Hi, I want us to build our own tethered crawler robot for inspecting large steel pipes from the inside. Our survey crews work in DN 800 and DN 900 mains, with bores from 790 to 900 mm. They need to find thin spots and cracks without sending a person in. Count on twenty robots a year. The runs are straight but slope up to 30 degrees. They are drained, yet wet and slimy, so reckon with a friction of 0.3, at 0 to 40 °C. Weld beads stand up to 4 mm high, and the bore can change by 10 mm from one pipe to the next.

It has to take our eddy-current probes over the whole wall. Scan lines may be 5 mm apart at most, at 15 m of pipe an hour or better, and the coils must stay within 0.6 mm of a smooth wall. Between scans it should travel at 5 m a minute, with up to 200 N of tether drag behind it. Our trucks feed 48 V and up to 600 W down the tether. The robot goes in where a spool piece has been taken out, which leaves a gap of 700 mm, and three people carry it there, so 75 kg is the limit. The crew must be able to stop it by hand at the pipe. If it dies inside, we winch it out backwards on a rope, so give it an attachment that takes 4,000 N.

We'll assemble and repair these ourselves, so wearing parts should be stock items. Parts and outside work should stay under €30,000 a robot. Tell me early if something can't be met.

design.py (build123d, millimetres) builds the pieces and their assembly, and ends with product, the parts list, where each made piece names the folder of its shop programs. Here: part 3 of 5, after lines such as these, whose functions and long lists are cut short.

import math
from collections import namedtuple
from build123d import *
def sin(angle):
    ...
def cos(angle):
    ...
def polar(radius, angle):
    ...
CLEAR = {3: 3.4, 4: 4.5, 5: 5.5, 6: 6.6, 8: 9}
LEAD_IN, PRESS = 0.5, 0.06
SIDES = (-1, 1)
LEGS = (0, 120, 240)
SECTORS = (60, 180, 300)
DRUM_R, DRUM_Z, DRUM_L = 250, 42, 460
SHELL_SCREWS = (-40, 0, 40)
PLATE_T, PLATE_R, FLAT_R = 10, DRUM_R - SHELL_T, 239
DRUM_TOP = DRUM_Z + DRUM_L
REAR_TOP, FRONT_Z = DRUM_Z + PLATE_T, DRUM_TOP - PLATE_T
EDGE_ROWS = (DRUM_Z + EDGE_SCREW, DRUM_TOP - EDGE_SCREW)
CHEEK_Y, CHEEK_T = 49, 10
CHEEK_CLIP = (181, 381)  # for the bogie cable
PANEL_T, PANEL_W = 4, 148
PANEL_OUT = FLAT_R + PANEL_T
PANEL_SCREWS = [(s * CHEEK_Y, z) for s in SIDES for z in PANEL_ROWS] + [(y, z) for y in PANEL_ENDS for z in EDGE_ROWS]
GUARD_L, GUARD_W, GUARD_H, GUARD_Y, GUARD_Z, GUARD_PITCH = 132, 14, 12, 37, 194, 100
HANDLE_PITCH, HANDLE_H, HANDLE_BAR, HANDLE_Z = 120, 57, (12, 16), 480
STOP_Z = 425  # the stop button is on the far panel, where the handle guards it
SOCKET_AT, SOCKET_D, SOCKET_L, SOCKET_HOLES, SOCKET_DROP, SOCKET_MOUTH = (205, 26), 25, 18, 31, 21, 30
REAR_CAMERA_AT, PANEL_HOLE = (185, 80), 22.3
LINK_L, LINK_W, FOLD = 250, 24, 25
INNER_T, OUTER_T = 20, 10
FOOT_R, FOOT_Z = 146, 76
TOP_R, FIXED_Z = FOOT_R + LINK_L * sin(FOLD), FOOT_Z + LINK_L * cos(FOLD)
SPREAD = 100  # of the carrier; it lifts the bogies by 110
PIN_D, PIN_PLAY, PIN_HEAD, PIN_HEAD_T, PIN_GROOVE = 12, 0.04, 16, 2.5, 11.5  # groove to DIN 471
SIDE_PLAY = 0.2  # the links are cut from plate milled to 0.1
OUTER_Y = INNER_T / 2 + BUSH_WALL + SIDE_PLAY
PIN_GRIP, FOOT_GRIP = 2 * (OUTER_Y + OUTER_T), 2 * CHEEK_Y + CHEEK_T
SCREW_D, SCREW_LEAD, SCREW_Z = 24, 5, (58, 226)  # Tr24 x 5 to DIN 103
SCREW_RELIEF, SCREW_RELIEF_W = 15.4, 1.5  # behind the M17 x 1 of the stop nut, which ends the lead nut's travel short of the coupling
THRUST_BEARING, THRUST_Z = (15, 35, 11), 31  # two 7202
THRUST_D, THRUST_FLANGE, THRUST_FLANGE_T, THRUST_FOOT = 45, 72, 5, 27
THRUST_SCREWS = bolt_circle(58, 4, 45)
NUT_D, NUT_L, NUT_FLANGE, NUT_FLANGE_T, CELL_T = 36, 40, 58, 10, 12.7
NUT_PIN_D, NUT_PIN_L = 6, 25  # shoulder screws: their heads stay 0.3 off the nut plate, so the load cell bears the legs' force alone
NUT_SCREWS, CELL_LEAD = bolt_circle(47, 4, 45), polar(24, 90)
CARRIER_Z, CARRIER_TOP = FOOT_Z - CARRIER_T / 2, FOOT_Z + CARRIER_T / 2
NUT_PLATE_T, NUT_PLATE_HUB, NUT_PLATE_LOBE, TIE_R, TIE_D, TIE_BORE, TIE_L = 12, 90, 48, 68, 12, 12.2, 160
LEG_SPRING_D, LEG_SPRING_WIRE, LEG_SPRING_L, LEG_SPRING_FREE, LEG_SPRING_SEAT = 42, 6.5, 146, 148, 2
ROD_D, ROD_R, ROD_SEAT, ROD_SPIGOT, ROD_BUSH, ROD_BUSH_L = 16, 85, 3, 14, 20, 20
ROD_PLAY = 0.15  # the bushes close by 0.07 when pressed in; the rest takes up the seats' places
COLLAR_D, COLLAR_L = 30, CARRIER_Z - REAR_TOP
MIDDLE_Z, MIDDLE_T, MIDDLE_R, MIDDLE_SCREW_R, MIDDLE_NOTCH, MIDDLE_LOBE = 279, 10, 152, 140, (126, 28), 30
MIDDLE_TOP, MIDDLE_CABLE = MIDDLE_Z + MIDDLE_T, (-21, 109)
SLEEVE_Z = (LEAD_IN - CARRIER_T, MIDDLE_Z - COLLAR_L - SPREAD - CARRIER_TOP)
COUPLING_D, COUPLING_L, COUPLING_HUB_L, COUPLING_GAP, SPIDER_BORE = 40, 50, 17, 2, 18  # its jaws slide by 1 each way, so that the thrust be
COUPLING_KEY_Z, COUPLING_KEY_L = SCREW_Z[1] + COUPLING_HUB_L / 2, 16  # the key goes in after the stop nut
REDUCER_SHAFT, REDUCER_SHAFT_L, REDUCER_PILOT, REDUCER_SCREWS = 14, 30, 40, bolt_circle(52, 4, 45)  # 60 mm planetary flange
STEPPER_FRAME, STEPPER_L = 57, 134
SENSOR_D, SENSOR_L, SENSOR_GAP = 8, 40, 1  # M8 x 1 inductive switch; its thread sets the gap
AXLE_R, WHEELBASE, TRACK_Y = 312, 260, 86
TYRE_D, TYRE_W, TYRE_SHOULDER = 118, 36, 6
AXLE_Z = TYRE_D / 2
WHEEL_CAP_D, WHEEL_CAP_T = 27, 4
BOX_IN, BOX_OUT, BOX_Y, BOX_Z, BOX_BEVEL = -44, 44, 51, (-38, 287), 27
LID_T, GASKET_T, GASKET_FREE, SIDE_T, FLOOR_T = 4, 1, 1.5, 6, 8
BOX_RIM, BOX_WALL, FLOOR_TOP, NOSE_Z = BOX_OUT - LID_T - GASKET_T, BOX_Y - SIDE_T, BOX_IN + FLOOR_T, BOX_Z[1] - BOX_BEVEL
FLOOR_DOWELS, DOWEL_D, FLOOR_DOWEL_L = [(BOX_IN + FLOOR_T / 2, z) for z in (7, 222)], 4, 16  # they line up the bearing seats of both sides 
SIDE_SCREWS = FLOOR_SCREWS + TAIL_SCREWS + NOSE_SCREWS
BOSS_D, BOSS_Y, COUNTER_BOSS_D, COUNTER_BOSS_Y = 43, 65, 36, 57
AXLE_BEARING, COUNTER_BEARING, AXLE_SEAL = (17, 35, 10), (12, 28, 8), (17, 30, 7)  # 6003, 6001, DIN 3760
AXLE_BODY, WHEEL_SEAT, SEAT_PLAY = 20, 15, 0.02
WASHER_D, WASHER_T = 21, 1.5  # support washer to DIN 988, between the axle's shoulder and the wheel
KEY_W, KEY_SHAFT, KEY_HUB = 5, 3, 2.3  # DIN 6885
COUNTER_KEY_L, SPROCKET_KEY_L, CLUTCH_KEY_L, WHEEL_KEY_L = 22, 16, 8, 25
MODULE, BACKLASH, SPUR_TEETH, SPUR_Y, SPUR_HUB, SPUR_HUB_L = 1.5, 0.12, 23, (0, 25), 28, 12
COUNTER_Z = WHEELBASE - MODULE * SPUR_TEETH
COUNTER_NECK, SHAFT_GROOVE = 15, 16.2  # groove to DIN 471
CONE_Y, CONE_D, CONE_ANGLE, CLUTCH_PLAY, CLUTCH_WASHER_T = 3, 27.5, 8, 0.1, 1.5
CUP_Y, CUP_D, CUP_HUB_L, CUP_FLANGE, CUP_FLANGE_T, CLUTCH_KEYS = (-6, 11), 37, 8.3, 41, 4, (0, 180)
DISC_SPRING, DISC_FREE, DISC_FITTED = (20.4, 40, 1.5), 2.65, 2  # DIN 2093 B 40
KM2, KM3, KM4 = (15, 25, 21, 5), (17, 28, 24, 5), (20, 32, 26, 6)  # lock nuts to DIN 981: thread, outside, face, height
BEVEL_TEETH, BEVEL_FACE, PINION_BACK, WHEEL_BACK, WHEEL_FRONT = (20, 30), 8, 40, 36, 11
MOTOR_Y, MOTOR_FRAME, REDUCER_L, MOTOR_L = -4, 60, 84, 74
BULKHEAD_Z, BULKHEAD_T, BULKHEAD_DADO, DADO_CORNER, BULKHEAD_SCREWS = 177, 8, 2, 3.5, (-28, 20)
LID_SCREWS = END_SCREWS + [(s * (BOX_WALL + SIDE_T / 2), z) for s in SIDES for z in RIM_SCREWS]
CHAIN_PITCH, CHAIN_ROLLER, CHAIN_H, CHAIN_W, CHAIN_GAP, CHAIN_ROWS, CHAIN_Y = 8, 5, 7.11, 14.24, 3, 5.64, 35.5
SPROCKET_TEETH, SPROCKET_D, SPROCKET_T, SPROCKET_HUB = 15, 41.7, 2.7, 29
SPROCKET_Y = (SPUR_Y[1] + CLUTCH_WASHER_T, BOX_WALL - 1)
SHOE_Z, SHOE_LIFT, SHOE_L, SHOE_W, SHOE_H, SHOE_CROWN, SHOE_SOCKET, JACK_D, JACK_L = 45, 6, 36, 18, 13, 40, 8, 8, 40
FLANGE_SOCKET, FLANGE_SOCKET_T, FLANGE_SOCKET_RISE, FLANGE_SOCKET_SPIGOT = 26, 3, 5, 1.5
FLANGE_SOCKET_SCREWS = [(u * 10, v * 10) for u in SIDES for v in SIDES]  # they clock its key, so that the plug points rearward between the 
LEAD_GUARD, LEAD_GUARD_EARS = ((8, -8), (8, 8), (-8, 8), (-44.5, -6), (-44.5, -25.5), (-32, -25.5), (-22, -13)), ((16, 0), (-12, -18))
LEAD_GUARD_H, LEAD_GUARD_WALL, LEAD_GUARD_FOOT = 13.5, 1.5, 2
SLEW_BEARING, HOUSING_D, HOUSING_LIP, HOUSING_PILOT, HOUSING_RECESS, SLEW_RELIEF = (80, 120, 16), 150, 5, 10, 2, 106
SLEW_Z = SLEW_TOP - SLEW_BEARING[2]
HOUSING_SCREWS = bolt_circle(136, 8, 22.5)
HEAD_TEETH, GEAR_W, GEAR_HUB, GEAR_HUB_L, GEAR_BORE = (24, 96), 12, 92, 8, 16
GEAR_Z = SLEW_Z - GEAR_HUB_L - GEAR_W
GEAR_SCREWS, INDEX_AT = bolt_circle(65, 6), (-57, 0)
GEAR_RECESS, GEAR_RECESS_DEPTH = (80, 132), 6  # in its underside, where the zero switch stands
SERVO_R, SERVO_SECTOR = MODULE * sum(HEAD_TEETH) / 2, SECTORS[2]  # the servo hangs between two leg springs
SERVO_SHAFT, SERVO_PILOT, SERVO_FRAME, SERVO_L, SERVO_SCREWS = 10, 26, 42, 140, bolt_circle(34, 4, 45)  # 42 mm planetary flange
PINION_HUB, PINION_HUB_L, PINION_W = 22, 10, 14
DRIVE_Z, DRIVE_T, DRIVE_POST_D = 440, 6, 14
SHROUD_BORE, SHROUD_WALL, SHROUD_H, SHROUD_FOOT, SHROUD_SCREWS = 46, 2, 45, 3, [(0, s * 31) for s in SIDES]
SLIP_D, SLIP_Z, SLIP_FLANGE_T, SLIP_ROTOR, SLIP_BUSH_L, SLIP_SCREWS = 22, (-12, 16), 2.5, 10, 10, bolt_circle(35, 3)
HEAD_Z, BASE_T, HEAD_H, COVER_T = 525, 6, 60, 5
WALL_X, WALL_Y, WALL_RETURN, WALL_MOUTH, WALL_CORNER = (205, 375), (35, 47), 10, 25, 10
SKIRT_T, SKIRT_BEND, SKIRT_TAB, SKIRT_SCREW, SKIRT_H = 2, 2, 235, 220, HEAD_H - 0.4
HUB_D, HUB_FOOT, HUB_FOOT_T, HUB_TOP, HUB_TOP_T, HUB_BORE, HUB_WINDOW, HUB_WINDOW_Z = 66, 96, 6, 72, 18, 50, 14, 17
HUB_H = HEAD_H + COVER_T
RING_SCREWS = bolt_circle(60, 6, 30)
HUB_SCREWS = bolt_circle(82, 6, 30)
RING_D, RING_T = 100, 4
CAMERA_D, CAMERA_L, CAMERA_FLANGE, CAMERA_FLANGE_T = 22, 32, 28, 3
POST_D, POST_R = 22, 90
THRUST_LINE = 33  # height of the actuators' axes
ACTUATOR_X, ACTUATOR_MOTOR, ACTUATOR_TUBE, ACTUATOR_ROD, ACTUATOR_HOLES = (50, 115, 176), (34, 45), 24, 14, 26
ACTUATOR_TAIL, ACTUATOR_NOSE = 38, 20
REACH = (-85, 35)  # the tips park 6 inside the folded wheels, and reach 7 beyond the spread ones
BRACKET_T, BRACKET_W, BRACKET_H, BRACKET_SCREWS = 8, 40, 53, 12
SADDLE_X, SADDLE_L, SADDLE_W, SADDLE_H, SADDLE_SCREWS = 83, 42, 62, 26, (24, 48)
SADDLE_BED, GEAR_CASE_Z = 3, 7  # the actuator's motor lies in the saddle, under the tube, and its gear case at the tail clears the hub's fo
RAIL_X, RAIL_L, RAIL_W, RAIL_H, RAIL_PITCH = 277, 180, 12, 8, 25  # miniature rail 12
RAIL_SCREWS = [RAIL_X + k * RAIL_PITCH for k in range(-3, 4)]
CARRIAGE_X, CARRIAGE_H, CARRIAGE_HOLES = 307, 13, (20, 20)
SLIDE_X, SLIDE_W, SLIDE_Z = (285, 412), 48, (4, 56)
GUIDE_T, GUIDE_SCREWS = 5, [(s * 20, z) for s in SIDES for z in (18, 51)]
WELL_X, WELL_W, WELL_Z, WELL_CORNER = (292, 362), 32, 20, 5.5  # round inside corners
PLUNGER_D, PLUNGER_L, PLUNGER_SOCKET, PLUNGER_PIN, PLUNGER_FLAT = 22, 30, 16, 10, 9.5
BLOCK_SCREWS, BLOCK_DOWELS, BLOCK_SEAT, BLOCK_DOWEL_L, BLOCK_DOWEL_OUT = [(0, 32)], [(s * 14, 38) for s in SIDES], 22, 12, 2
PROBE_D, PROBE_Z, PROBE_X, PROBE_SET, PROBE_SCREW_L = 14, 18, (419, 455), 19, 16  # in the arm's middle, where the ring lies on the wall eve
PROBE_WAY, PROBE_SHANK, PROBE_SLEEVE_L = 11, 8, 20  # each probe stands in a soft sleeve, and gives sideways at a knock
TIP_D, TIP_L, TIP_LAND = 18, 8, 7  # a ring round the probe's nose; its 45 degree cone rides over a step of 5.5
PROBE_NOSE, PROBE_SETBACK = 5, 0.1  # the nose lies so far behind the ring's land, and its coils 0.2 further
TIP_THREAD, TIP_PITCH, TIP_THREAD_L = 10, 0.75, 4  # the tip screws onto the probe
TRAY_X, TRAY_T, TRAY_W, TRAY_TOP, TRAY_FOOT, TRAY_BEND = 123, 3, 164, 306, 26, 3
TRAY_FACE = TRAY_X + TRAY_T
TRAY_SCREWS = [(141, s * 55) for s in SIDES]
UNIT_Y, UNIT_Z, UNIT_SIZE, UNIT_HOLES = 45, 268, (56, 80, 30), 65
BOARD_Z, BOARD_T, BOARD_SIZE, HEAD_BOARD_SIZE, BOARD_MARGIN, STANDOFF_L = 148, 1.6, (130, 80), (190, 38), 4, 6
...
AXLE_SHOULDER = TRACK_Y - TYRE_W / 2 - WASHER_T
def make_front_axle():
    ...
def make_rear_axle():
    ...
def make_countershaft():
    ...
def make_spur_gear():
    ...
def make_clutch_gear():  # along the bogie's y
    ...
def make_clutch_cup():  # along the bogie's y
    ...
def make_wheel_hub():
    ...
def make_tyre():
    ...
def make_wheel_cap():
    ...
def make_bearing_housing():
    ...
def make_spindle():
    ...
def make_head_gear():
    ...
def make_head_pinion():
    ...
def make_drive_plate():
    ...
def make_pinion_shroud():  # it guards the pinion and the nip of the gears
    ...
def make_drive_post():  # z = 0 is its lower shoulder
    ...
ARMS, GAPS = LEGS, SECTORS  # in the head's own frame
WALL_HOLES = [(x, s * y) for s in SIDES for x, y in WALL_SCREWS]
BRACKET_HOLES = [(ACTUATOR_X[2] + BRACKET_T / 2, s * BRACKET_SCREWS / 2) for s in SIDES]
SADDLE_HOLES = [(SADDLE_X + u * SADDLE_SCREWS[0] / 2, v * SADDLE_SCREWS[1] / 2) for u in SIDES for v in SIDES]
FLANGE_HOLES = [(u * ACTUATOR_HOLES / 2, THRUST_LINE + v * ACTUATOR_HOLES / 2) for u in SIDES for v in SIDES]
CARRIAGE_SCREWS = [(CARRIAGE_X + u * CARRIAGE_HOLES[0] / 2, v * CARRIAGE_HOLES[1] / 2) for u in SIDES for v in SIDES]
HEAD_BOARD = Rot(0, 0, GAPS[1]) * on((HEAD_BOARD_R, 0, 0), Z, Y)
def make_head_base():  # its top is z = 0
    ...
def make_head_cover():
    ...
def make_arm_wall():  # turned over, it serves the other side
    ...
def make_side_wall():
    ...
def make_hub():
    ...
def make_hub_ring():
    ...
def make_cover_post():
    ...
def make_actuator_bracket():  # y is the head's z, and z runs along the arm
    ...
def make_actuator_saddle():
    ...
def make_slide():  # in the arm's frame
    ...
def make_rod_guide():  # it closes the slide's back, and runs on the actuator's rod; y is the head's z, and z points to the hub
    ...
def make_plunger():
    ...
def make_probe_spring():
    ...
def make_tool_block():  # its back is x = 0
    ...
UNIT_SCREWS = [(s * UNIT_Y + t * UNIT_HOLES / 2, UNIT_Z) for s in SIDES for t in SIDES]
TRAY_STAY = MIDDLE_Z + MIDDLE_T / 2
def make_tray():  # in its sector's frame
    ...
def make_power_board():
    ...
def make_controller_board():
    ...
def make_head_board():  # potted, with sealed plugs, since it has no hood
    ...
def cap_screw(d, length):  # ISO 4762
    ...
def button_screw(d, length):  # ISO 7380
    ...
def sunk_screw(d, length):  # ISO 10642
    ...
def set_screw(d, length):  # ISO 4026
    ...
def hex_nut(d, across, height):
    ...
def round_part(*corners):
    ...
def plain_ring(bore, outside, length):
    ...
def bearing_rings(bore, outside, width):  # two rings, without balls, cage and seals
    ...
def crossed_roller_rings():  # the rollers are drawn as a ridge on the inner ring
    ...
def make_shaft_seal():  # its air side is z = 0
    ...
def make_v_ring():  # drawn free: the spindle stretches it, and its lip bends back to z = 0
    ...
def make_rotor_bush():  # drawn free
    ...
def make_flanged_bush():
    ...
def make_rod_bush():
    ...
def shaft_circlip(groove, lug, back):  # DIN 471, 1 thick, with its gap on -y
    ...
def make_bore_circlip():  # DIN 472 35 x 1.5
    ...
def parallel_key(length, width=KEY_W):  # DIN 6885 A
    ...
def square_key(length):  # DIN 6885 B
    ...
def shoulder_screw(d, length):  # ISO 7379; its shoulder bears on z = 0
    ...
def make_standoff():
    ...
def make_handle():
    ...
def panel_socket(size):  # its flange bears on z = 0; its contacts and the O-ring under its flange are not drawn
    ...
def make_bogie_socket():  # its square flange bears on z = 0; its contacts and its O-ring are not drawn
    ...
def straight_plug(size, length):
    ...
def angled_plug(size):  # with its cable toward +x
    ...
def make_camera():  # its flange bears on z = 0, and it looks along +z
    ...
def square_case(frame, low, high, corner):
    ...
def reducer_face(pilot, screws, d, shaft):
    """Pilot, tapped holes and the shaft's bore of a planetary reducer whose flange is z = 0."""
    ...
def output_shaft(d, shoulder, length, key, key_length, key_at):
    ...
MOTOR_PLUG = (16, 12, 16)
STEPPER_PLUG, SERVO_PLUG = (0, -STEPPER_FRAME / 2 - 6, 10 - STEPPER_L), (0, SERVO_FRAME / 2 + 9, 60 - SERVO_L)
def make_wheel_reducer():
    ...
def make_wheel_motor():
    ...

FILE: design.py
def make_stepper():
    with BuildPart() as stepper:
        square_case(STEPPER_FRAME, -10, 0, 4)
        Cylinder(STEPPER_FRAME / 2 - 1, 58, align=DOWN)
        square_case(STEPPER_FRAME, 20 - STEPPER_L, -58, 5)
        square_case(STEPPER_FRAME - 4, -STEPPER_L, 20 - STEPPER_L, 7)
        reducer_face(REDUCER_PILOT, REDUCER_SCREWS, 5, REDUCER_SHAFT)
        with Locations(STEPPER_PLUG):  # socket
            Box(*MOTOR_PLUG, align=(Align.CENTER, Align.MIN, Align.CENTER))
    return stepper.part


def make_head_servo():
    with BuildPart() as servo:
        square_case(SERVO_FRAME, -60, 0, 4)
        square_case(SERVO_FRAME - 2, -SERVO_L, -60, 3)
        reducer_face(SERVO_PILOT, SERVO_SCREWS, 4, SERVO_SHAFT)
        with Locations(SERVO_PLUG):  # socket
            Box(*MOTOR_PLUG, align=(Align.CENTER, Align.MAX, Align.CENTER))
    return servo.part


def bevel_gear(teeth, mate, bore, front, back, hub, first):
    """A straight bevel gear with its cone's apex at the origin, its hub toward +z and its first tooth at that angle."""
    cone, far = math.degrees(math.atan2(teeth, mate)), MODULE * math.hypot(teeth, mate) / 2
    near, virtual = 1 - BEVEL_FACE / far, teeth / cos(cone)

    def at(height, across=0):
        return Vector(far * sin(cone) + height * cos(cone), across, far * cos(cone) - height * sin(cone))

    rows = [(r * cos(a) - MODULE * virtual / 2, r * sin(a)) for r, a in flank(virtual, 2 * BACKLASH)]
    rows = [(-1.6 * MODULE, rows[0][1]), *rows[1:]]
    heel = [at(h, -w) for h, w in rows] + [at(h, w) for h, w in rows[::-1]]
    tooth = Solid.make_loft([Wire.make_polygon([p * k for p in heel]) for k in (near + 0.004, 0.996)], ruled=True)
    root, rim = at(-1.25 * MODULE), at(-2.5 * MODULE)
    with BuildPart() as gear:
        revolve(section((bore, front), (2 * root.X * near - 0.5, front), (2 * root.X * near, root.Z * near), (2 * root.X, root.Z), (2 * rim.X, rim.Z), (hub, rim.Z + 0.5), (hub, back, LEAD_IN), (bore, back, LEAD_IN)), Axis.Z)
        with PolarLocations(0, teeth, first):
            add(tooth)
    return gear.part


PINION_SET = PINION_BACK - 5


def make_bevel_pinion():
    with BuildPart() as pinion:
        add(bevel_gear(*BEVEL_TEETH, REDUCER_SHAFT, 16.4, PINION_BACK, 24, 180 / BEVEL_TEETH[0]))
        with Locations((0, 0, PINION_BACK - 20)):
            keyway(REDUCER_SHAFT, 20)
        with Locations(on((0, 12, PINION_SET), Y)):
            drilled(4, 12)
    return pinion.part


def make_bevel_wheel():
    with BuildPart() as wheel:
        add(bevel_gear(*BEVEL_TEETH[::-1], AXLE_BEARING[0], WHEEL_FRONT, WHEEL_BACK, 32, 0))
        keyway(AXLE_BEARING[0], WHEEL_BACK)
    return wheel.part


SPROCKET_R = CHAIN_PITCH / 2 / sin(180 / SPROCKET_TEETH)
CHAIN_LINKS = 2 * WHEELBASE // CHAIN_PITCH + SPROCKET_TEETH
SHOE_X = SHOE_LIFT - SPROCKET_R - CHAIN_H / 2


def make_sprocket():  # along the bogie's y, with a tooth on +x
    bore, seat_r, flare = AXLE_BEARING[0], CHAIN_ROLLER / 2 + 0.1, 25
    with BuildPart() as sprocket:
        revolve(Pos(0, 0, SPROCKET_Y[0]) * sleeve(bore, SPROCKET_HUB, SPROCKET_Y[1] - SPROCKET_Y[0], 0.3), Axis.Z)
        with BuildSketch(*[Plane.XY.offset(CHAIN_Y + s * CHAIN_ROWS / 2) for s in SIDES]):
            Circle(SPROCKET_D / 2)
            Circle(SPROCKET_HUB / 2, mode=Mode.SUBTRACT)
            with PolarLocations(SPROCKET_R, SPROCKET_TEETH, 180 / SPROCKET_TEETH):
                Circle(seat_r, mode=Mode.SUBTRACT)
                Polygon(polar(seat_r, -90 - flare), polar(2 * seat_r, -30 - flare), polar(2 * seat_r, 30 + flare), polar(seat_r, 90 + flare), align=None, mode=Mode.SUBTRACT)
        extrude(amount=SPROCKET_T / 2, both=True)
        keyway(bore, BOX_WALL)
    return sprocket.part


def chain_line(out):
    """The chain's way round both sprockets and over the shoe, so far outside its pitch line."""
    rear, front, shoe = Vector(0, 0), Vector(WHEELBASE, 0), Vector(SHOE_Z, SHOE_X - SHOE_CROWN)
    wheel, crown = SPROCKET_R + out, SHOE_CROWN + CHAIN_H / 2 - out
    rise, fall = (math.degrees(math.atan2(run, -shoe.Y) - math.acos((wheel + crown) / math.hypot(run, shoe.Y))) for run in (SHOE_Z, WHEELBASE - SHOE_Z))
    with BuildLine() as line:
        wraps = CenterArc(rear, wheel, 90, 180 + rise), CenterArc(shoe, crown, 90 + rise, -rise - fall), CenterArc(front, wheel, -90 - fall, 180 + fall)
        for k, wrap in enumerate(wraps):
            Line(wraps[k - 1] @ 1, wrap @ 0)
    return line.wire()


def make_chain():  # round sprockets at the origin and at x = WHEELBASE; its plates are drawn as three bands
    run, pitch_line = WHEELBASE / CHAIN_PITCH, chain_line(0)

    def roller(k):
        lower, along = divmod(k + 0.25, CHAIN_LINKS / 2)
        x, y = polar(SPROCKET_R, 90 - max(along - run, 0) * 360 / SPROCKET_TEETH)
        x += min(along, run) * CHAIN_PITCH
        return pitch_line.closest_points((WHEELBASE - x, -y, 0) if lower else (x, y, 0))[0]

    with BuildPart() as chain:
        extrude(Face(chain_line(CHAIN_H / 2), [chain_line(-CHAIN_H / 2)]), CHAIN_W / 2, both=True)
        with Locations(*[(0, 0, s * CHAIN_ROWS / 2) for s in SIDES]):
            Box(3 * WHEELBASE, WHEELBASE, CHAIN_GAP, mode=Mode.SUBTRACT)
        with Locations(*map(roller, range(CHAIN_LINKS))):
            Cylinder(CHAIN_ROLLER / 2, CHAIN_W - 1)
    return chain.part


def dowel(length):  # ISO 2338, 4 m6
    return round_part((0, 0), (DOWEL_D, 0, 0.4), (DOWEL_D, length, 0.4), (0, length))


LOCK_NUT_T, STOP_NUT_Z = KM2[3], SCREW_Z[1] - KM3[3]


def make_lead_screw():  # z from the floor; its thread is drawn as a cylinder
    journal, collar, (low, high) = THRUST_BEARING[0], THRUST_Z + 2 * THRUST_BEARING[2], SCREW_Z
    thread, relief, end = THRUST_Z - LOCK_NUT_T - 2, STOP_NUT_Z + SCREW_RELIEF_W, high + COUPLING_HUB_L + 1
    with BuildPart() as screw:
        revolve(section((0, thread), (journal, thread, 0.6), (journal, collar), (20, collar), (20, low), (SCREW_D, low, 1), (SCREW_D, STOP_NUT_Z, 1),
                        (SCREW_RELIEF, STOP_NUT_Z), (SCREW_RELIEF, relief), (KM3[0], relief), (KM3[0], high, LEAD_IN), (REDUCER_SHAFT, high), (REDUCER_SHAFT, end, LEAD_IN), (0, end)), Axis.Z)
        with BuildSketch(Plane.XY.offset(thread)):  # for release by hand
            RegularPolygon(5, 6, major_radius=False)
        extrude(amount=-12)
        keyseat(REDUCER_SHAFT, COUPLING_KEY_Z, COUPLING_KEY_L)
    return screw.part


def make_lead_nut():
    with BuildPart() as nut:
        revolve(section((SCREW_D + 0.1, 0), (NUT_FLANGE, 0, LEAD_IN), (NUT_FLANGE, NUT_FLANGE_T), (NUT_D - 0.04, NUT_FLANGE_T), (NUT_D - 0.04, NUT_L, LEAD_IN), (SCREW_D + 0.1, NUT_L)), Axis.Z)
        with Locations(*facing(NUT_SCREWS, NUT_FLANGE_T)):
            drilled(5, NUT_FLANGE_T)
    return nut.part


def make_load_cell():
    with BuildPart() as cell:
        revolve(sleeve(NUT_D + 0.2, NUT_FLANGE, CELL_T), Axis.Z)
        with Locations(*facing(NUT_SCREWS, CELL_T)):
            drilled(CLEAR[6], CELL_T)
    return cell.part


def lock_nut(thread, outside, face, height):
    with BuildPart() as nut:
        revolve(section((thread, 0), (outside, 0), (outside, height - 1.5), (face, height), (thread, height)), Axis.Z)
        with PolarLocations(outside / 2, 4):
            Box(4, 4, 2 * height, mode=Mode.SUBTRACT)
    return nut.part


def make_disc_spring():  # drawn as the nut holds it; its rim bears on z = 0
    bore, outside, thickness = DISC_SPRING
    return round_part((bore, -DISC_FITTED), (outside, -thickness), (outside, 0), (bore, thickness - DISC_FITTED))


def coupling_jaws(count, first):
    """Twelfths of the ring that the coupling's jaws and the legs of its spider share."""
    with BuildSketch() as jaws:
        with PolarLocations(0, count, first):
            Polygon(polar(SPIDER_BORE / 4, -15), polar(COUPLING_D, -15), polar(COUPLING_D, 15), polar(SPIDER_BORE / 4, 15), align=None)
        Circle(COUPLING_D / 2, mode=Mode.INTERSECT)
        Circle(SPIDER_BORE / 2 + 2, mode=Mode.SUBTRACT)
    return jaws.sketch

def make_coupling_hub():
    with BuildPart() as hub:
        revolve(section((REDUCER_SHAFT, 0, LEAD_IN), (COUPLING_D, 0, LEAD_IN), (COUPLING_D, COUPLING_HUB_L), (REDUCER_SHAFT, COUPLING_HUB_L)), Axis.Z)
        extrude(Pos(0, 0, COUPLING_HUB_L) * coupling_jaws(3, 30), COUPLING_L - 2 * COUPLING_HUB_L - COUPLING_GAP)
        keyway(REDUCER_SHAFT, COUPLING_HUB_L)
        with Locations(on((-COUPLING_D / 2, 0, COUPLING_HUB_L / 2), -X)):
            drilled(6, COUPLING_D / 2)
    return hub.part


def make_coupling_spider():
    with BuildPart() as spider:
        with BuildSketch():
            add(coupling_jaws(6, 0))
            Circle(SPIDER_BORE / 2 + 2)
            Circle(SPIDER_BORE / 2, mode=Mode.SUBTRACT)
        extrude(amount=COUPLING_L / 2 - COUPLING_HUB_L - COUPLING_GAP, both=True)
    return spider.part


def make_slip_ring():  # its flange bears on z = 0
    low, high = SLIP_Z
    with BuildPart() as stator:
        revolve(section((0, low), (SLIP_D, low, 1), (SLIP_D, -SLIP_FLANGE_T), (44.5, -SLIP_FLANGE_T), (44.5, 0), (SLIP_D, 0), (SLIP_D, high, 1), (SLIP_ROTOR + 0.1, high),
                        (SLIP_ROTOR + 0.1, 12.05), (16.1, 12.05), (16.1, -8.05), (0, -8.05)), Axis.Z)
        with Locations(*SLIP_SCREWS):
            drilled(CLEAR[3], SLIP_FLANGE_T)
    return stator.part


SLIP_TOP = SLEW_Z + 3 - DRIVE_Z


def make_slip_rotor():
    return round_part((0, -8), (16, -8), (16, 12), (SLIP_ROTOR, 12), (SLIP_ROTOR, SLIP_TOP, LEAD_IN), (0, SLIP_TOP))


PISTON_X = (129, 137)


def make_actuator_case():  # along the arm's x, with its axis on z = 0
    start, neck, end = ACTUATOR_X
    with BuildPart() as case:
        with Locations(((start + neck) / 2, 0, SADDLE_BED - THRUST_LINE)):
            Box(neck - start, *ACTUATOR_MOTOR, align=UP)
        with Locations(((ACTUATOR_TAIL + start) / 2, 0, GEAR_CASE_Z - THRUST_LINE)):
            Box(start - ACTUATOR_TAIL, ACTUATOR_TUBE, THRUST_LINE - GEAR_CASE_Z, align=UP)
        with Locations(((ACTUATOR_TAIL + end) / 2, 0, 0)):
            Box(end - ACTUATOR_TAIL, ACTUATOR_TUBE, ACTUATOR_TUBE)
        chamfer(case.edges().filter_by(Axis.X), 2)
        with Locations((end - 4, 0, 0)):
            Box(8, ACTUATOR_HOLES + 10, ACTUATOR_HOLES + 10)
        with Locations(*[on((end, y, z - THRUST_LINE), X) for y, z in FLANGE_HOLES]):
            drilled(4, 8)
        with Locations(on((end + BRACKET_T, 0, 0), X)):
            Cylinder(ACTUATOR_NOSE / 2 - SEAT_PLAY, BRACKET_T, align=DOWN)
            drilled(ACTUATOR_ROD + 0.04, end + BRACKET_T - PISTON_X[1] - REACH[1])
        with Locations(((sum(PISTON_X) + sum(REACH)) / 2, 0, 0)):
            Box(PISTON_X[1] - PISTON_X[0] + REACH[1] - REACH[0], 17.1, 17.1, mode=Mode.SUBTRACT)
    return case.part


def make_actuator_rod():
    tip = WELL_X[0] + PLUNGER_SOCKET
    with BuildPart() as rod:
        with Locations((sum(PISTON_X) / 2, 0, 0)):
            Box(PISTON_X[1] - PISTON_X[0], 17, 17)
        with Locations(on((PISTON_X[1], 0, 0), X)):
            Cylinder(ACTUATOR_ROD / 2 - SEAT_PLAY, tip - PISTON_X[1], align=UP)
        chamfer(rod.edges().group_by(Axis.X)[-1], LEAD_IN)
        with Locations((WELL_X[0] + PLUNGER_PIN, 0, ACTUATOR_ROD / 2)):
            drilled(4, ACTUATOR_ROD)
    return rod.part


def rail_section(play):
    w, waist, h = RAIL_W / 2 + play, RAIL_W / 2 - 1 + play, RAIL_H
    half = [(w, 0), (w, 0.45 * h), (waist, 0.58 * h), (waist, 0.68 * h), (w, 0.8 * h), (w, h + play)]
    return Face(Wire.make_polygon([(0, y, z) for y, z in half] + [(0, -y, z) for y, z in half[::-1]]))


def make_rail():
    with BuildPart() as rail:
        extrude(rail_section(0), RAIL_L / 2, both=True)
        with Locations(*[(x - RAIL_X, 0, RAIL_H) for x in RAIL_SCREWS]):
            counterbored(3, 6, 4.5, RAIL_H)
    return rail.part


def make_carriage():
    with BuildPart() as carriage:
        with Locations((0, 0, 3)):
            Box(32.4, 27, CARRIAGE_H - 3, align=UP)
            Box(45.4, 26, CARRIAGE_H - 3.5, align=UP)
        extrude(rail_section(0.05), RAIL_L / 2, both=True, mode=Mode.SUBTRACT)
        with Locations((0, 0, CARRIAGE_H)), GridLocations(*CARRIAGE_HOLES, 2, 2):
            drilled(3, 4)
    return carriage.part


def make_probe():  # the shoulder behind its thread is z = 0
    tail, face = PROBE_X[0] - PROBE_X[1], TIP_L - PROBE_SETBACK
    collar = tail + PROBE_SLEEVE_L
    return round_part((0, tail), (PROBE_SHANK, tail, LEAD_IN), (PROBE_SHANK, collar), (PROBE_D, collar, 0.3), (PROBE_D, 0, 0.3), (TIP_THREAD, 0), (TIP_THREAD, TIP_THREAD_L, 0.4),
                      (PROBE_NOSE, TIP_THREAD_L), (PROBE_NOSE, face, 0.2), (0, face))


def make_probe_sleeve():  # drawn free
    return plain_ring(PROBE_SHANK - 0.4, PROBE_D + 0.4, PROBE_SLEEVE_L)


def make_wear_tip():
    socket, bore, cone = TIP_THREAD_L + 0.3, PROBE_NOSE + 0.1, (TIP_D - TIP_LAND) / 2
    return round_part((TIP_THREAD, 0), (TIP_D, 0, LEAD_IN), (TIP_D, TIP_L, cone), (bore, TIP_L), (bore, socket), (TIP_THREAD, socket))


BUS_SOCKETS = [on((x, UNIT_SIZE[1] / 2, z), Y) for x, z in BUS_PLUGS]
FRONT_SOCKETS = [Pos(x, y, UNIT_SIZE[2]) * Rot(0, 0, angle) for x, y, angle in FRONT_PLUGS]


def unit_sockets(fronts):
    return [(place, M17) for place in BUS_SOCKETS] + [(place, M12) for place in FRONT_SOCKETS[:fronts]]


def make_drive_unit(fronts=1):
    """The potted case that the drives and the gateway share, with keyed sockets: two for the bus at its top, the others on its front."""
    width, height, depth = UNIT_SIZE
    with BuildPart() as unit:
        Box(width, height, depth, align=UP)
        with BuildSketch():
            RectangleRounded(UNIT_HOLES + 8, 14, 3)
            with GridLocations(UNIT_HOLES, 0, 2, 1):
                Circle(CLEAR[3] / 2, mode=Mode.SUBTRACT)
        extrude(amount=2)
        with Locations((0, 0, depth)), GridLocations(8, 0, 6, 1):  # cooling ribs
            Box(4, height, 6, mode=Mode.SUBTRACT)
        for place, size in unit_sockets(fronts):
            with Locations(place * Pos(0, 0, 4)):
                Cylinder(size.thread / 2, 8, align=DOWN)
                drilled(size.mate, 7)
    return unit.part


def make_gateway():
    return make_drive_unit(len(FRONT_PLUGS))


# ---- Places

ORIGIN = Location()
BOGIE = Pos(AXLE_R, 0, AXLE_Z)
HEAD = Pos(0, 0, HEAD_Z) * Rot(0, 0, SECTORS[0])
TRAY = on((TRAY_FACE, 0, 0), X, Y)
REAR_AXLE, FRONT_AXLE, COUNTERSHAFT = on((0, 0, 0), Y, Z), on((0, 0, WHEELBASE), Y, -Z), on((0, 0, COUNTER_Z), Y, -Z)
AXLES = (REAR_AXLE, FRONT_AXLE)
SHOE, JACK = REAR_AXLE * Pos(SHOE_Z, SHOE_X, CHAIN_Y), on((SHOE_X - SHOE_H + SHOE_SOCKET - JACK_L, CHAIN_Y, SHOE_Z), -X)
APEX = (0, MOTOR_Y, COUNTER_Z)
WHEEL_DRIVE, BEVEL_PINION = Pos(0, MOTOR_Y, BULKHEAD_Z), on(APEX, -Z, X)
CONTROL_SIDE, POWER_SIDE, SERVO_SIDE = (Rot(0, 0, angle) for angle in SECTORS)
STEPPER, SERVO = on((0, 0, MIDDLE_TOP), -Z, X), SERVO_SIDE * Pos(SERVO_R, 0, DRIVE_Z)
COUPLING_HUBS = [Pos(0, 0, SCREW_Z[1]), on((0, 0, SCREW_Z[1] + COUPLING_L), -Z, X)]
PINION_Z = GEAR_Z - PINION_HUB_L - 1
PINION_SHAFT = SERVO * Rot(0, 0, 180 / HEAD_TEETH[0])
PINION = Pos(0, 0, PINION_Z - DRIVE_Z) * PINION_SHAFT
PLUNGER = on((WELL_X[0], 0, THRUST_LINE), X, Z)
FOOT, CROSS, TOP = (FOOT_R, FOOT_Z), ((FOOT_R + TOP_R) / 2, (FOOT_Z + FIXED_Z) / 2), (TOP_R, FIXED_Z)
FIXED, ROLLER = (FOOT_R, FIXED_Z), (TOP_R, FOOT_Z)
INNER_LINK = on((FOOT_R, 0, FIXED_Z), (sin(FOLD), 0, -cos(FOLD)), (cos(FOLD), 0, sin(FOLD)))  # z runs along it, and x faces the bogie
BOGIE_CLIP = on((CHEEK_CLIP[0], CHEEK_Y - CHEEK_T / 2, CHEEK_CLIP[1]), -Y, X)
PANEL, GUIDE = on((FLAT_R, 0, 0), X, Y), on((SLIDE_X[0], 0, 0), -X, -Y)
NUT_Z, NUT_PLATE_TOP = CARRIER_TOP - CELL_T - NUT_FLANGE_T, CARRIER_TOP + NUT_PLATE_T
SPRING_Z = NUT_PLATE_TOP - LEG_SPRING_SEAT
COLLARS = [Pos(ROD_R, 0, z) for z in (REAR_TOP, MIDDLE_Z - COLLAR_L)]  # each backs onto a plate
SENSOR_Y = PIN_GRIP / 2 + 3.1 + SENSOR_GAP
SWITCHES = [on((FOOT_R, SENSOR_Y, z), -Y) for z in (FOOT_Z, FOOT_Z + SPREAD)] + [SERVO_SIDE * Pos(*INDEX_AT, GEAR_Z + GEAR_RECESS_DEPTH - SENSOR_GAP)]
SWITCH_NUTS = [on((FOOT_R, FOOT_GRIP / 2, z), Y) for z in (FOOT_Z, FOOT_Z + SPREAD)] + [SERVO_SIDE * on((*INDEX_AT, DRIVE_Z), -Z)]
SOCKET, REAR_CAMERA = (POWER_SIDE * on((*at, DRUM_Z), -Z, X) for at in (SOCKET_AT, REAR_CAMERA_AT))
STOP = Rot(0, 0, LEGS[1]) * PANEL * Pos(0, STOP_Z, PANEL_T)
BOARDS = [(POWER_SIDE * TRAY * Pos(0, BOARD_Z), BOARD_SIZE), (CONTROL_SIDE * TRAY * Pos(0, BOARD_Z), BOARD_SIZE), (HEAD * HEAD_BOARD, HEAD_BOARD_SIZE)]
STANDOFFS = [place * Pos(*p) for place, size in BOARDS for p in board_holes(size)]
HOODS = [place for place, _ in BOARDS[:2]]
# Each plug on a hood points to the nearer edge
HOOD_SOCKETS = [{lead: hood * Pos(*p, HOOD_SIZE[2]) * Rot(0, 0, math.copysign(90, p[1])) for lead, p in plugs.items()} for hood, plugs in zip(HOODS, (POWER_PLUGS, CONTROL_PLUGS))]
SIGNAL_SOCKETS, POWER_SOCKETS = ([place for sockets in HOOD_SOCKETS for lead, place in sockets.items() if connector(lead) == size] for size in (M12, M17))
UNITS = [TRAY * Pos(s * UNIT_Y, UNIT_Z) for s in SIDES]


def legs(*places):
    return around(LEGS, places)


def sectors(*places):
    return around(SECTORS, places)


def bogies(*places):
    return legs(*[BOGIE * place for place in places])


def arms(*places):
    return [HEAD * place for place in around(ARMS, places)]


def gaps(*places):
    return [HEAD * place for place in around(GAPS, places)]


def edgewise(point, y, angle=0):
    """A flat piece in a leg's plane, from y toward -y."""
    return on((point[0], y, point[1]), -Y, X) * Rot(0, 0, angle)


def both_ways(point, y):
    return [on((point[0], s * y, point[1]), s * Y, X) for s in SIDES]


def ends(shafts, z):
    return [shaft * on((0, 0, s * z), s * Z, X) for shaft in shafts for s in SIDES]


def keyed(shaft, d, z):
    return shaft * on((d / 2 - KEY_SHAFT, 0, z), X, Z)


def raised(places, z):
    return [place * Pos(0, 0, z) for place in places]


def copies(kind, piece, places):
    return [Part(piece.wrapped.Moved(place.wrapped), label=f"{kind}-{number}") for number, place in enumerate(places, 1)]


if __name__ == "__main__":
    axle_rings, counter_rings, thrust_rings = (bearing_rings(*size) for size in (AXLE_BEARING, COUNTER_BEARING, THRUST_BEARING))
    slew_rings, bush, clip = crossed_roller_rings(), make_flanged_bush(), shaft_circlip(PIN_GROOVE, 3.3, 1.8)
    unit, camera, link_pin, arm_wall, socket, plug = make_drive_unit(), make_camera(), make_link_pin(), make_arm_wall(), panel_socket(M12), angled_plug(M12)
    walls = arms(*[on((0, 0, HEAD_H / 2), s * Z, X) for s in SIDES])
    wheels, thrust_places = bogies(*ends(AXLES, TRACK_Y)), raised([ORIGIN], THRUST_Z) + raised([ORIGIN], THRUST_Z + THRUST_BEARING[2])
    probes, shaft_clip = arms(on((PROBE_X[1], 0, PROBE_Z), X)), shaft_circlip(SHAFT_GROOVE, 3.8, 2.3)
    bus_end, *bus_sockets = around(SECTORS[::-1], [place * mouth for place in UNITS for mouth in BUS_SOCKETS])
    front_sockets = sectors(*[place * FRONT_SOCKETS[0] for place in UNITS]) + [POWER_SIDE * UNITS[1] * mouth for mouth in FRONT_SOCKETS[1:]]
    assembly = Compound(children=[
        *copies("Rear plate", make_rear_plate(), [Pos(0, 0, DRUM_Z)]),  # Rear plate
        *copies("Front plate", make_front_plate(), [Pos(0, 0, FRONT_Z)]),  # Front plate
        *copies("Middle plate", make_middle_plate(), [Pos(0, 0, MIDDLE_Z)]),  # Middle plate
        *copies("Cheek", make_cheek(), legs(*[edgewise((0, 0), s * CHEEK_Y + CHEEK_T / 2) for s in SIDES])),  # Cheek
        *copies("Rear cheek screw", cap_screw(5, 16), cheek_holes(DRUM_Z + 6, -Z)),  # Rear cheek screw
        *copies("Front cheek screw", cap_screw(5, 16), cheek_holes(DRUM_TOP - 6, Z)),  # Front cheek screw
        *copies("Middle screw", cap_screw(5, 20), legs(*both_ways((MIDDLE_SCREW_R, MIDDLE_Z + MIDDLE_T / 2), FOOT_GRIP / 2))),  # Middle screw
        *copies("Panel", make_panel(), legs(PANEL)[::2]),  # Panel
        *copies("Stop panel", make_stop_panel(), legs(PANEL)[1:2]),  # Stop panel
        *copies("Panel screw", sunk_screw(4, 12), legs(*[on((PANEL_OUT, y, z), X) for y, z in PANEL_SCREWS])),  # Panel screw
        *copies("Slot guard", make_slot_guard(), legs(*[on((PANEL_OUT, s * GUARD_Y, GUARD_Z), X, Z) for s in SIDES])),  # Slot guard
        *copies("Guard screw", button_screw(3, 12), legs(*[on((FLAT_R, y, z), -X) for y, z in guard_screws()])),  # Guard screw
        *copies("Handle", make_handle(), legs(on((PANEL_OUT, 0, HANDLE_Z), X, Y))),  # Handle
        *copies("Handle screw", cap_screw(6, 16), legs(*[on((FLAT_R, s * HANDLE_PITCH / 2, HANDLE_Z), -X) for s in SIDES])),  # Handle screw
        *copies("Shell", make_shell(), sectors(Pos(0, 0, DRUM_Z))),  # Shell
        *copies("Shell screw", button_screw(4, 10), sectors(*around(SHELL_SCREWS, [on((DRUM_R, 0, z), X) for z in EDGE_ROWS]))),  # Shell screw
        *copies("Thrust housing", make_thrust_housing(), [Pos(0, 0, THRUST_FOOT)]),  # Thrust housing
        *copies("Thrust screw", cap_screw(4, 12), facing(THRUST_SCREWS, REAR_TOP + THRUST_FLANGE_T)),  # Thrust screw
        *copies("Thrust inner ring", thrust_rings[0], thrust_places),  # Thrust inner ring
        *copies("Thrust outer ring", thrust_rings[1], thrust_places),  # Thrust outer ring
        *copies("Thrust circlip", make_bore_circlip(), [Pos(0, 0, THRUST_Z + 2 * THRUST_BEARING[2])]),  # Thrust circlip
        *copies("Lead screw", make_lead_screw(), [ORIGIN]),  # Lead screw
        *copies("Lock nut", lock_nut(*KM2), [Pos(0, 0, THRUST_Z - LOCK_NUT_T)]),  # Lock nut
        *copies("Lead nut", make_lead_nut(), [Pos(0, 0, NUT_Z)]),  # Lead nut
        *copies("Stop nut", lock_nut(*KM3), [Pos(0, 0, STOP_NUT_Z)]),  # Stop nut
        *copies("Load cell", make_load_cell(), [Pos(0, 0, NUT_Z + NUT_FLANGE_T)]),  # Load cell
        *copies("Nut plate", make_nut_plate(), [Pos(0, 0, CARRIER_TOP)]),  # Nut plate
        *copies("Nut screw", shoulder_screw(NUT_PIN_D, NUT_PIN_L), facing(NUT_SCREWS, NUT_Z + NUT_FLANGE_T)),  # Nut screw
        *copies("Leg spring", make_leg_spring(), legs(Pos(TIE_R, 0, SPRING_Z))),  # Leg spring
        *copies("Spring cap", make_spring_cap(), legs(Pos(TIE_R, 0, SPRING_Z + LEG_SPRING_L))),  # Spring cap
        *copies("Shoulder screw", shoulder_screw(TIE_D, TIE_L), legs(Pos(TIE_R, 0, CARRIER_TOP))),  # Shoulder screw
        *copies("Carrier", make_carrier(), [Pos(0, 0, CARRIER_Z)]),  # Carrier
        *copies("Guide sleeve", make_guide_sleeve(), sectors(Pos(ROD_R, 0, CARRIER_TOP))),  # Guide sleeve
        *copies("Rod bush", make_rod_bush(), sectors(*[on((ROD_R, 0, CARRIER_TOP + z - s * ROD_BUSH_L), s * Z) for s, z in zip(SIDES, SLEEVE_Z)])),  # Rod bush
        *copies("Guide rod", make_guide_rod(), sectors(Pos(ROD_R, 0, REAR_TOP - ROD_SEAT))),  # Guide rod
        *copies("Rod foot screw", sunk_screw(6, 16), sectors(on((ROD_R, 0, DRUM_Z), -Z))),  # Rod foot screw
        *copies("Rod top screw", cap_screw(6, 16), sectors(Pos(ROD_R, 0, MIDDLE_TOP))),  # Rod top screw
        *copies("Stop collar", make_stop_collar(), [place for collar in COLLARS for place in sectors(collar)]),  # Stop collar
        *copies("Collar screw", set_screw(6, 6), [place for collar in COLLARS for place in sectors(collar * on(((ROD_D - ROD_PLAY) / 2 + 6, 0, COLLAR_L / 2), X))]),  # Collar screw
        *copies("Coupling key", parallel_key(COUPLING_KEY_L), [keyed(ORIGIN, REDUCER_SHAFT, COUPLING_KEY_Z)]),  # Coupling key
        *copies("Coupling", make_coupling_hub(), COUPLING_HUBS),  # Coupling
        *copies("Coupling spider", make_coupling_spider(), raised(COUPLING_HUBS[:1], COUPLING_L / 2)),  # Coupling spider
        *copies("Coupling screw", set_screw(6, 12), [hub * on((-REDUCER_SHAFT / 2 - 12, 0, COUPLING_HUB_L / 2), -X) for hub in COUPLING_HUBS]),  # Coupling screw
        *copies("Stepper", make_stepper(), [STEPPER]),  # Stepper
        *copies("Stepper shaft", output_shaft(REDUCER_SHAFT, 4, REDUCER_SHAFT_L, KEY_W, 16, 21), [STEPPER]),  # Stepper shaft
        *copies("Stepper screw", cap_screw(5, 20), facing(REDUCER_SCREWS, MIDDLE_Z, -Z)),  # Stepper screw
        *copies("Outer link", make_outer_link(), legs(*[edgewise(CROSS, y, 90 - FOLD) for y in (-OUTER_Y, OUTER_Y + OUTER_T)])),  # Outer link
        *copies("Inner link", make_inner_link(), legs(edgewise(CROSS, INNER_T / 2, 90 + FOLD))),  # Inner link
        *copies("Carrier bush", bush, legs(*both_ways(FOOT, INNER_T / 2))),  # Carrier bush
        *copies("Link bush", bush, legs(*[place for point in (FIXED, CROSS, ROLLER) for place in both_ways(point, INNER_T / 2)])),  # Link bush
        *copies("Lug bush", bush, legs(*both_ways(TOP, INNER_T / 2))),  # Lug bush
        *copies("Link pin", link_pin, legs(*[edgewise(point, -PIN_GRIP / 2) for point in (FOOT, CROSS, TOP)])),  # Link pin
        *copies("Link circlip", clip, legs(*[edgewise(point, PIN_GRIP / 2 + 1) for point in (FOOT, CROSS, TOP)])),  # Link circlip
        *copies("Roller pin", link_pin, legs(edgewise(ROLLER, -PIN_GRIP / 2))),  # Roller pin
        *copies("Roller circlip", clip, legs(edgewise(ROLLER, PIN_GRIP / 2 + 1))),  # Roller circlip
        *copies("Roller", make_roller(), legs(*both_ways(ROLLER, OUTER_Y))),  # Roller
        *copies("Foot pin", make_foot_pin(), legs(edgewise(FIXED, -FOOT_GRIP / 2))),  # Foot pin
        *copies("Foot circlip", clip, legs(edgewise(FIXED, FOOT_GRIP / 2 + 2 * SIDE_PLAY + 1))),  # Foot circlip
        *copies("Foot spacer", make_foot_spacer(), legs(*both_ways(FIXED, OUTER_Y))),  # Foot spacer
        *copies("Lug", make_lug(), legs(edgewise(TOP, INNER_T / 2))),  # Lug
        *copies("Lug screw", cap_screw(5, 16), bogies(*LUG_HOLES)),  # Lug screw
        *copies("Track", make_track(), legs(*[edgewise(ROLLER, y) for y in (-OUTER_Y, OUTER_Y + OUTER_T)])),  # Track
        *copies("Track screw", sunk_screw(4, 16), bogies(*TRACK_HOLES)),  # Track screw
        *copies("Bogie side left", make_bogie_side_left(), bogies(Pos(0, -BOX_WALL, 0))),  # Bogie side left
        *copies("Bogie side right", make_bogie_side_right(), bogies(Pos(0, BOX_WALL, 0))),  # Bogie side right
        *copies("Side dowel", dowel(FLOOR_DOWEL_L), bogies(*raised(side_holes(FLOOR_DOWELS), SIDE_T - FLOOR_DOWEL_L))),  # Side dowel
        *copies("Side screw", button_screw(4, 12), bogies(*raised(side_holes(SIDE_SCREWS), SIDE_T))),  # Side screw
        *copies("Bogie floor", make_bogie_floor(), bogies(ORIGIN)),  # Bogie floor
        *copies("Bogie tail", make_bogie_tail(), bogies(ORIGIN)),  # Bogie tail
        *copies("Bogie nose", make_bogie_nose(), bogies(ORIGIN)),  # Bogie nose
        *copies("Bulkhead", make_bulkhead(), bogies(Pos(0, 0, BULKHEAD_Z))),  # Bulkhead
        *copies("Bulkhead screw", sunk_screw(4, 16), bogies(*BULKHEAD_HOLES)),  # Bulkhead screw
        *copies("Bogie gasket", make_bogie_gasket(), bogies(on((BOX_RIM + (GASKET_T - GASKET_FREE) / 2, 0, 0), X, Y))),  # Bogie gasket
        *copies("Bogie cover", make_bogie_cover(), bogies(on((BOX_RIM + GASKET_T, 0, 0), X, Y))),  # Bogie cover
        *copies("Bogie cover screw", button_screw(3, 12), bogies(*[on((BOX_OUT, y, z), X) for y, z in LID_SCREWS])),  # Bogie cover screw
        *copies("Bogie socket", make_bogie_socket(), bogies(BOGIE_SOCKET)),  # Bogie socket
        *copies("Bogie socket screw", cap_screw(3, 10), bogies(*[BOGIE_SOCKET * place for place in facing(FLANGE_SOCKET_SCREWS, FLANGE_SOCKET_T)])),  # Bogie socket screw
        *copies("Bogie plug", plug, bogies(*raised([BOGIE_SOCKET], FLANGE_SOCKET_RISE))),  # Bogie plug
        *copies("Lead guard", make_lead_guard(), bogies(BOGIE_GUARD)),  # Lead guard
        *copies("Lead guard screw", cap_screw(3, 8), bogies(*[BOGIE_GUARD * place for place in facing(LEAD_GUARD_EARS, LEAD_GUARD_FOOT)])),  # Lead guard screw
        *copies("Wheel reducer", make_wheel_reducer(), bogies(WHEEL_DRIVE)),  # Wheel reducer
        *copies("Wheel motor", make_wheel_motor(), bogies(WHEEL_DRIVE)),  # Wheel motor
        *copies("Reducer shaft", output_shaft(REDUCER_SHAFT, COUNTER_Z - PINION_BACK - BULKHEAD_Z, REDUCER_SHAFT_L, KEY_W, 18, 19), bogies(WHEEL_DRIVE)),  # Reducer shaft
        *copies("Reducer screw", cap_screw(5, 16), bogies(*[WHEEL_DRIVE * place for place in facing(REDUCER_SCREWS, BULKHEAD_T)])),  # Reducer screw
        *copies("Bevel pinion", make_bevel_pinion(), bogies(BEVEL_PINION)),  # Bevel pinion
        *copies("Bevel screw", set_screw(4, 5), bogies(BEVEL_PINION * on((0, 12, PINION_SET), Y))),  # Bevel screw
        *copies("Bevel wheel", make_bevel_wheel(), bogies(on(APEX, -Y, -Z))),  # Bevel wheel
        *copies("Countershaft", make_countershaft(), bogies(COUNTERSHAFT)),  # Countershaft
        *copies("Counter key", parallel_key(COUNTER_KEY_L), bogies(*[keyed(COUNTERSHAFT, AXLE_BEARING[0], z) for z in (BEVEL_KEY_Y, SPUR_KEY_Y)])),  # Counter key
        *copies("Counter circlip", shaft_clip, bogies(*[COUNTERSHAFT * Pos(0, 0, z) for z in (MOTOR_Y - WHEEL_BACK - 1, SPUR_Y[1])])),  # Counter circlip
        *copies("Counter inner ring", counter_rings[0], bogies(*ends([COUNTERSHAFT], BOX_WALL))),  # Counter inner ring
        *copies("Counter outer ring", counter_rings[1], bogies(*ends([COUNTERSHAFT], BOX_WALL))),  # Counter outer ring
        *copies("Spur gear", make_spur_gear(), bogies(*raised([COUNTERSHAFT], SPUR_Y[0]))),  # Spur gear
        *copies("Rear axle", make_rear_axle(), bogies(REAR_AXLE)),  # Rear axle
        *copies("Front axle", make_front_axle(), bogies(FRONT_AXLE)),  # Front axle
        *copies("Clutch nut", lock_nut(*KM4), bogies(*raised([FRONT_AXLE], CUP_Y[0] - DISC_FITTED - KM4[3]))),  # Clutch nut
        *copies("Clutch spring", make_disc_spring(), bogies(*raised([FRONT_AXLE], CUP_Y[0]))),  # Clutch spring
        *copies("Clutch key", square_key(CLUTCH_KEY_L), bogies(*[keyed(FRONT_AXLE * Rot(0, 0, angle), AXLE_BODY, CLUTCH_KEY_Y) for angle in CLUTCH_KEYS])),  # Clutch key
        *copies("Clutch cup", make_clutch_cup(), bogies(FRONT_AXLE)),  # Clutch cup
        *copies("Clutch gear", make_clutch_gear(), bogies(FRONT_AXLE)),  # Clutch gear
        *copies("Clutch washer", plain_ring(AXLE_BEARING[0] + CLUTCH_PLAY, SPUR_HUB, CLUTCH_WASHER_T), bogies(*raised([FRONT_AXLE], SPUR_Y[1]))),  # Clutch washer
        *copies("Sprocket key", parallel_key(SPROCKET_KEY_L), bogies(*[keyed(shaft, AXLE_BEARING[0], SPROCKET_KEY_Y) for shaft in AXLES])),  # Sprocket key
        *copies("Sprocket", make_sprocket(), bogies(*AXLES)),  # Sprocket
        *copies("Sprocket circlip", shaft_clip, bogies(*raised(AXLES, SPROCKET_Y[1]))),  # Sprocket circlip
        *copies("Chain", make_chain(), bogies(REAR_AXLE * Pos(0, 0, CHAIN_Y))),  # Chain
        *copies("Chain shoe", make_chain_shoe(), bogies(SHOE)),  # Chain shoe
        *copies("Jack screw", set_screw(JACK_D, JACK_L), bogies(JACK)),  # Jack screw
        *copies("Jack nut", hex_nut(JACK_D, 13, 4), bogies(on((BOX_IN, CHAIN_Y, SHOE_Z), -X))),  # Jack nut
        *copies("Axle inner ring", axle_rings[0], bogies(*ends(AXLES, BOX_WALL))),  # Axle inner ring

        *copies("Axle outer ring", axle_rings[1], bogies(*ends(AXLES, BOX_WALL))),  # Axle outer ring
        *copies("Axle seal", make_shaft_seal(), bogies(*[place * Rot(180, 0, 0) for place in ends(AXLES, BOSS_Y - LEAD_IN)])),  # Axle seal
        *copies("Wheel washer", plain_ring(WHEEL_SEAT, WASHER_D, WASHER_T), bogies(*ends(AXLES, AXLE_SHOULDER))),  # Wheel washer
        *copies("Wheel key", parallel_key(WHEEL_KEY_L), [keyed(place, WHEEL_SEAT, 0) for place in wheels]),  # Wheel key
        *copies("Wheel hub", make_wheel_hub(), wheels),  # Wheel hub
        *copies("Tyre", make_tyre(), wheels),  # Tyre
        *copies("Wheel cap", make_wheel_cap(), raised(wheels, TYRE_W / 2)),  # Wheel cap
        *copies("Wheel screw", sunk_screw(5, 16), raised(wheels, TYRE_W / 2 + WHEEL_CAP_T)),  # Wheel screw
        *copies("Bearing housing", make_bearing_housing(), [Pos(0, 0, SLEW_Z - HOUSING_LIP)]),  # Bearing housing
        *copies("Housing screw", sunk_screw(5, 20), facing(HOUSING_SCREWS, DRUM_TOP)),  # Housing screw
        *copies("Slew inner ring", slew_rings[0], [Pos(0, 0, SLEW_Z)]),  # Slew inner ring
        *copies("Slew outer ring", slew_rings[1], [Pos(0, 0, SLEW_Z)]),  # Slew outer ring
        *copies("Spindle", make_spindle(), [Pos(0, 0, SLEW_Z)]),  # Spindle
        *copies("V-ring", make_v_ring(), [Pos(0, 0, DRUM_TOP)]),  # V-ring
        *copies("Head gear", make_head_gear(), [SERVO_SIDE * Pos(0, 0, GEAR_Z)]),  # Head gear
        *copies("Gear screw", cap_screw(5, 30), facing(GEAR_SCREWS, GEAR_Z, -Z)),  # Gear screw
        *copies("Drive post", make_drive_post(), post_holes(DRIVE_Z + DRIVE_T)),  # Drive post
        *copies("Post top screw", sunk_screw(5, 20), post_holes(DRUM_TOP)),  # Post top screw
        *copies("Post foot screw", cap_screw(5, 16), post_holes(DRIVE_Z, -Z)),  # Post foot screw
        *copies("Drive plate", make_drive_plate(), [SERVO_SIDE * Pos(0, 0, DRIVE_Z)]),  # Drive plate
        *copies("Head servo", make_head_servo(), [SERVO]),  # Head servo
        *copies("Servo shaft", output_shaft(SERVO_SHAFT, PINION_Z - DRIVE_Z, 28, 3, 12, 17), [PINION_SHAFT]),  # Servo shaft
        *copies("Servo screw", cap_screw(4, 12), [SERVO * place for place in facing(SERVO_SCREWS, DRIVE_T)]),  # Servo screw
        *copies("Head pinion", make_head_pinion(), [PINION]),  # Head pinion
        *copies("Pinion screw", set_screw(4, 6), [PINION * on((0, PINION_HUB / 2, PINION_HUB_L / 2), Y)]),  # Pinion screw
        *copies("Pinion shroud", make_pinion_shroud(), raised([SERVO], DRIVE_T)),  # Pinion shroud
        *copies("Shroud screw", cap_screw(3, 8), [SERVO * place for place in facing(SHROUD_SCREWS, DRIVE_T + SHROUD_FOOT)]),  # Shroud screw
        *copies("Slip ring", make_slip_ring(), [SERVO_SIDE * Pos(0, 0, DRIVE_Z)]),  # Slip ring
        *copies("Slip ring rotor", make_slip_rotor(), [Pos(0, 0, DRIVE_Z)]),  # Slip ring rotor
        *copies("Slip ring screw", cap_screw(3, 8), [SERVO_SIDE * place for place in facing(SLIP_SCREWS, DRIVE_Z - SLIP_FLANGE_T, -Z)]),  # Slip ring screw
        *copies("Rotor bush", make_rotor_bush(), [Pos(0, 0, SLEW_Z - SLIP_BUSH_L)]),  # Rotor bush
        *copies("Head base", make_head_base(), [HEAD]),  # Head base
        *copies("Hub", make_hub(), [HEAD]),  # Hub
        *copies("Hub screw", cap_screw(5, 25), [HEAD * place for place in facing(HUB_SCREWS, HUB_FOOT_T)]),  # Hub screw
        *copies("Front camera", camera, [HEAD * Pos(0, 0, HUB_H - CAMERA_FLANGE_T)]),  # Front camera
        *copies("Hub ring", make_hub_ring(), [HEAD * Pos(0, 0, HUB_H)]),  # Hub ring
        *copies("Ring screw", button_screw(5, 12), [HEAD * place for place in facing(RING_SCREWS, HUB_H + RING_T)]),  # Ring screw
        *copies("Clear arm wall", arm_wall, walls[:4]),  # Clear arm wall
        *copies("Arm wall", arm_wall, walls[4:]),  # Arm wall
        *copies("Cover post", make_cover_post(), gaps(Pos(POST_R, 0))),  # Cover post
        *copies("Base screw", sunk_screw(5, 16), gaps(on((POST_R, 0, -BASE_T), -Z))),  # Base screw
        *copies("Arm wall screw", button_screw(5, 16), arms(*facing(WALL_HOLES, -BASE_T, -Z))),  # Arm wall screw
        *copies("Side wall", make_side_wall(), gaps(Pos(0, 0, HEAD_H / 2))),  # Side wall
        *copies("Side wall screw", button_screw(4, 10), arms(*both_ways((SKIRT_SCREW, HEAD_H / 2), WALL_Y[1] + SKIRT_T))),  # Side wall screw
        *copies("Head cover", make_head_cover(), [HEAD * Pos(0, 0, HEAD_H)]),  # Head cover
        *copies("Head cover screw", button_screw(5, 16), arms(*facing(WALL_HOLES, HUB_H)) + gaps(Pos(POST_R, 0, HUB_H))),  # Head cover screw
        *copies("Actuator saddle", make_actuator_saddle(), arms(Pos(SADDLE_X, 0))),  # Actuator saddle
        *copies("Saddle screw", cap_screw(4, 25), arms(*facing(SADDLE_HOLES, SADDLE_H - 6))),  # Saddle screw
        *copies("Actuator bracket", make_actuator_bracket(), arms(on((ACTUATOR_X[2], 0, 0), X, Y))),  # Actuator bracket
        *copies("Bracket screw", sunk_screw(4, 16), arms(*facing(BRACKET_HOLES, -BASE_T, -Z))),  # Bracket screw
        *copies("Actuator", make_actuator_case(), arms(Pos(0, 0, THRUST_LINE))),  # Actuator
        *copies("Actuator rod", make_actuator_rod(), arms(Pos(0, 0, THRUST_LINE))),  # Actuator rod
        *copies("Actuator screw", sunk_screw(4, 16), arms(*[on((ACTUATOR_X[2] + BRACKET_T, y, z), X) for y, z in FLANGE_HOLES])),  # Actuator screw
        *copies("Rail", make_rail(), arms(Pos(RAIL_X, 0))),  # Rail
        *copies("Rail screw", cap_screw(3, 8), arms(*[Pos(x, 0, RAIL_H - 4.5) for x in RAIL_SCREWS])),  # Rail screw
        *copies("Carriage", make_carriage(), arms(Pos(CARRIAGE_X, 0))),  # Carriage
        *copies("Carriage screw", sunk_screw(3, 10), arms(*facing(CARRIAGE_SCREWS, WELL_Z))),  # Carriage screw
        *copies("Slide", make_slide(), arms(ORIGIN)),  # Slide
        *copies("Rod guide", make_rod_guide(), arms(GUIDE)),  # Rod guide
        *copies("Guide screw", sunk_screw(3, 12), arms(*[GUIDE * place for place in facing(GUIDE_SCREWS, GUIDE_T)])),  # Guide screw
        *copies("Plunger", make_plunger(), arms(PLUNGER)),  # Plunger
        *copies("Plunger screw", cap_screw(4, 12), arms(PLUNGER * on((PLUNGER_FLAT, 0, PLUNGER_PIN), X))),  # Plunger screw
        *copies("Probe spring", make_probe_spring(), arms(PLUNGER * Pos(0, 0, PLUNGER_L))),  # Probe spring
        *copies("Tool block", make_tool_block(), arms(Pos(SLIDE_X[1], 0))),  # Tool block
        *copies("Block screw", cap_screw(4, 30), arms(*[on((SLIDE_X[1] + BLOCK_SEAT, y, z), X) for y, z in BLOCK_SCREWS])),  # Block screw
        *copies("Block dowel", dowel(BLOCK_DOWEL_L), arms(*[on((SLIDE_X[1] + BLOCK_DOWEL_OUT - BLOCK_DOWEL_L, y, z), X) for y, z in BLOCK_DOWELS])),  # Block dowel
        *copies("Probe sleeve", make_probe_sleeve(), raised(probes, PROBE_X[0] - PROBE_X[1])),  # Probe sleeve
        *copies("Probe", make_probe(), probes),  # Probe
        *copies("Wear tip", make_wear_tip(), probes),  # Wear tip
        *copies("Probe screw", set_screw(3, PROBE_SCREW_L), arms(*both_ways((SLIDE_X[1] + PROBE_SET, PROBE_Z), PROBE_D / 2 + PROBE_SCREW_L - SEAT_PLAY))),  # Probe screw
        *copies("Tray", make_tray(), sectors(ORIGIN)),  # Tray
        *copies("Tray screw", button_screw(4, 10), sectors(*facing(TRAY_SCREWS, REAR_TOP + TRAY_T), on((TRAY_FACE, 0, TRAY_STAY), X))),  # Tray screw
        *copies("Wheel drive", unit, sectors(UNITS[0])),  # Wheel drive
        *copies("Head drive", unit, [SERVO_SIDE * UNITS[1]]),  # Head drive
        *copies("Stepper drive", unit, [CONTROL_SIDE * UNITS[1]]),  # Stepper drive
        *copies("Gateway", make_gateway(), [POWER_SIDE * UNITS[1]]),  # Gateway
        *copies("Unit screw", cap_screw(3, 6), sectors(*[TRAY * Pos(y, z, 2) for y, z in UNIT_SCREWS])),  # Unit screw
        *copies("Bus plug", straight_plug(M17, BUS_PLUG_L), bus_sockets),  # Bus plug
        *copies("Bus terminator", straight_plug(M17, BUS_PLUG_L / 2), [bus_end]),  # Bus terminator
        *copies("Unit plug", plug, front_sockets),  # Unit plug
        *copies("Standoff", make_standoff(), STANDOFFS),  # Standoff
        *copies("Power board", make_power_board(), raised([BOARDS[0][0]], STANDOFF_L)),  # Power board
        *copies("Controller board", make_controller_board(), raised([BOARDS[1][0]], STANDOFF_L)),  # Controller board
        *copies("Head board", make_head_board(), raised([BOARDS[2][0]], STANDOFF_L)),  # Head board
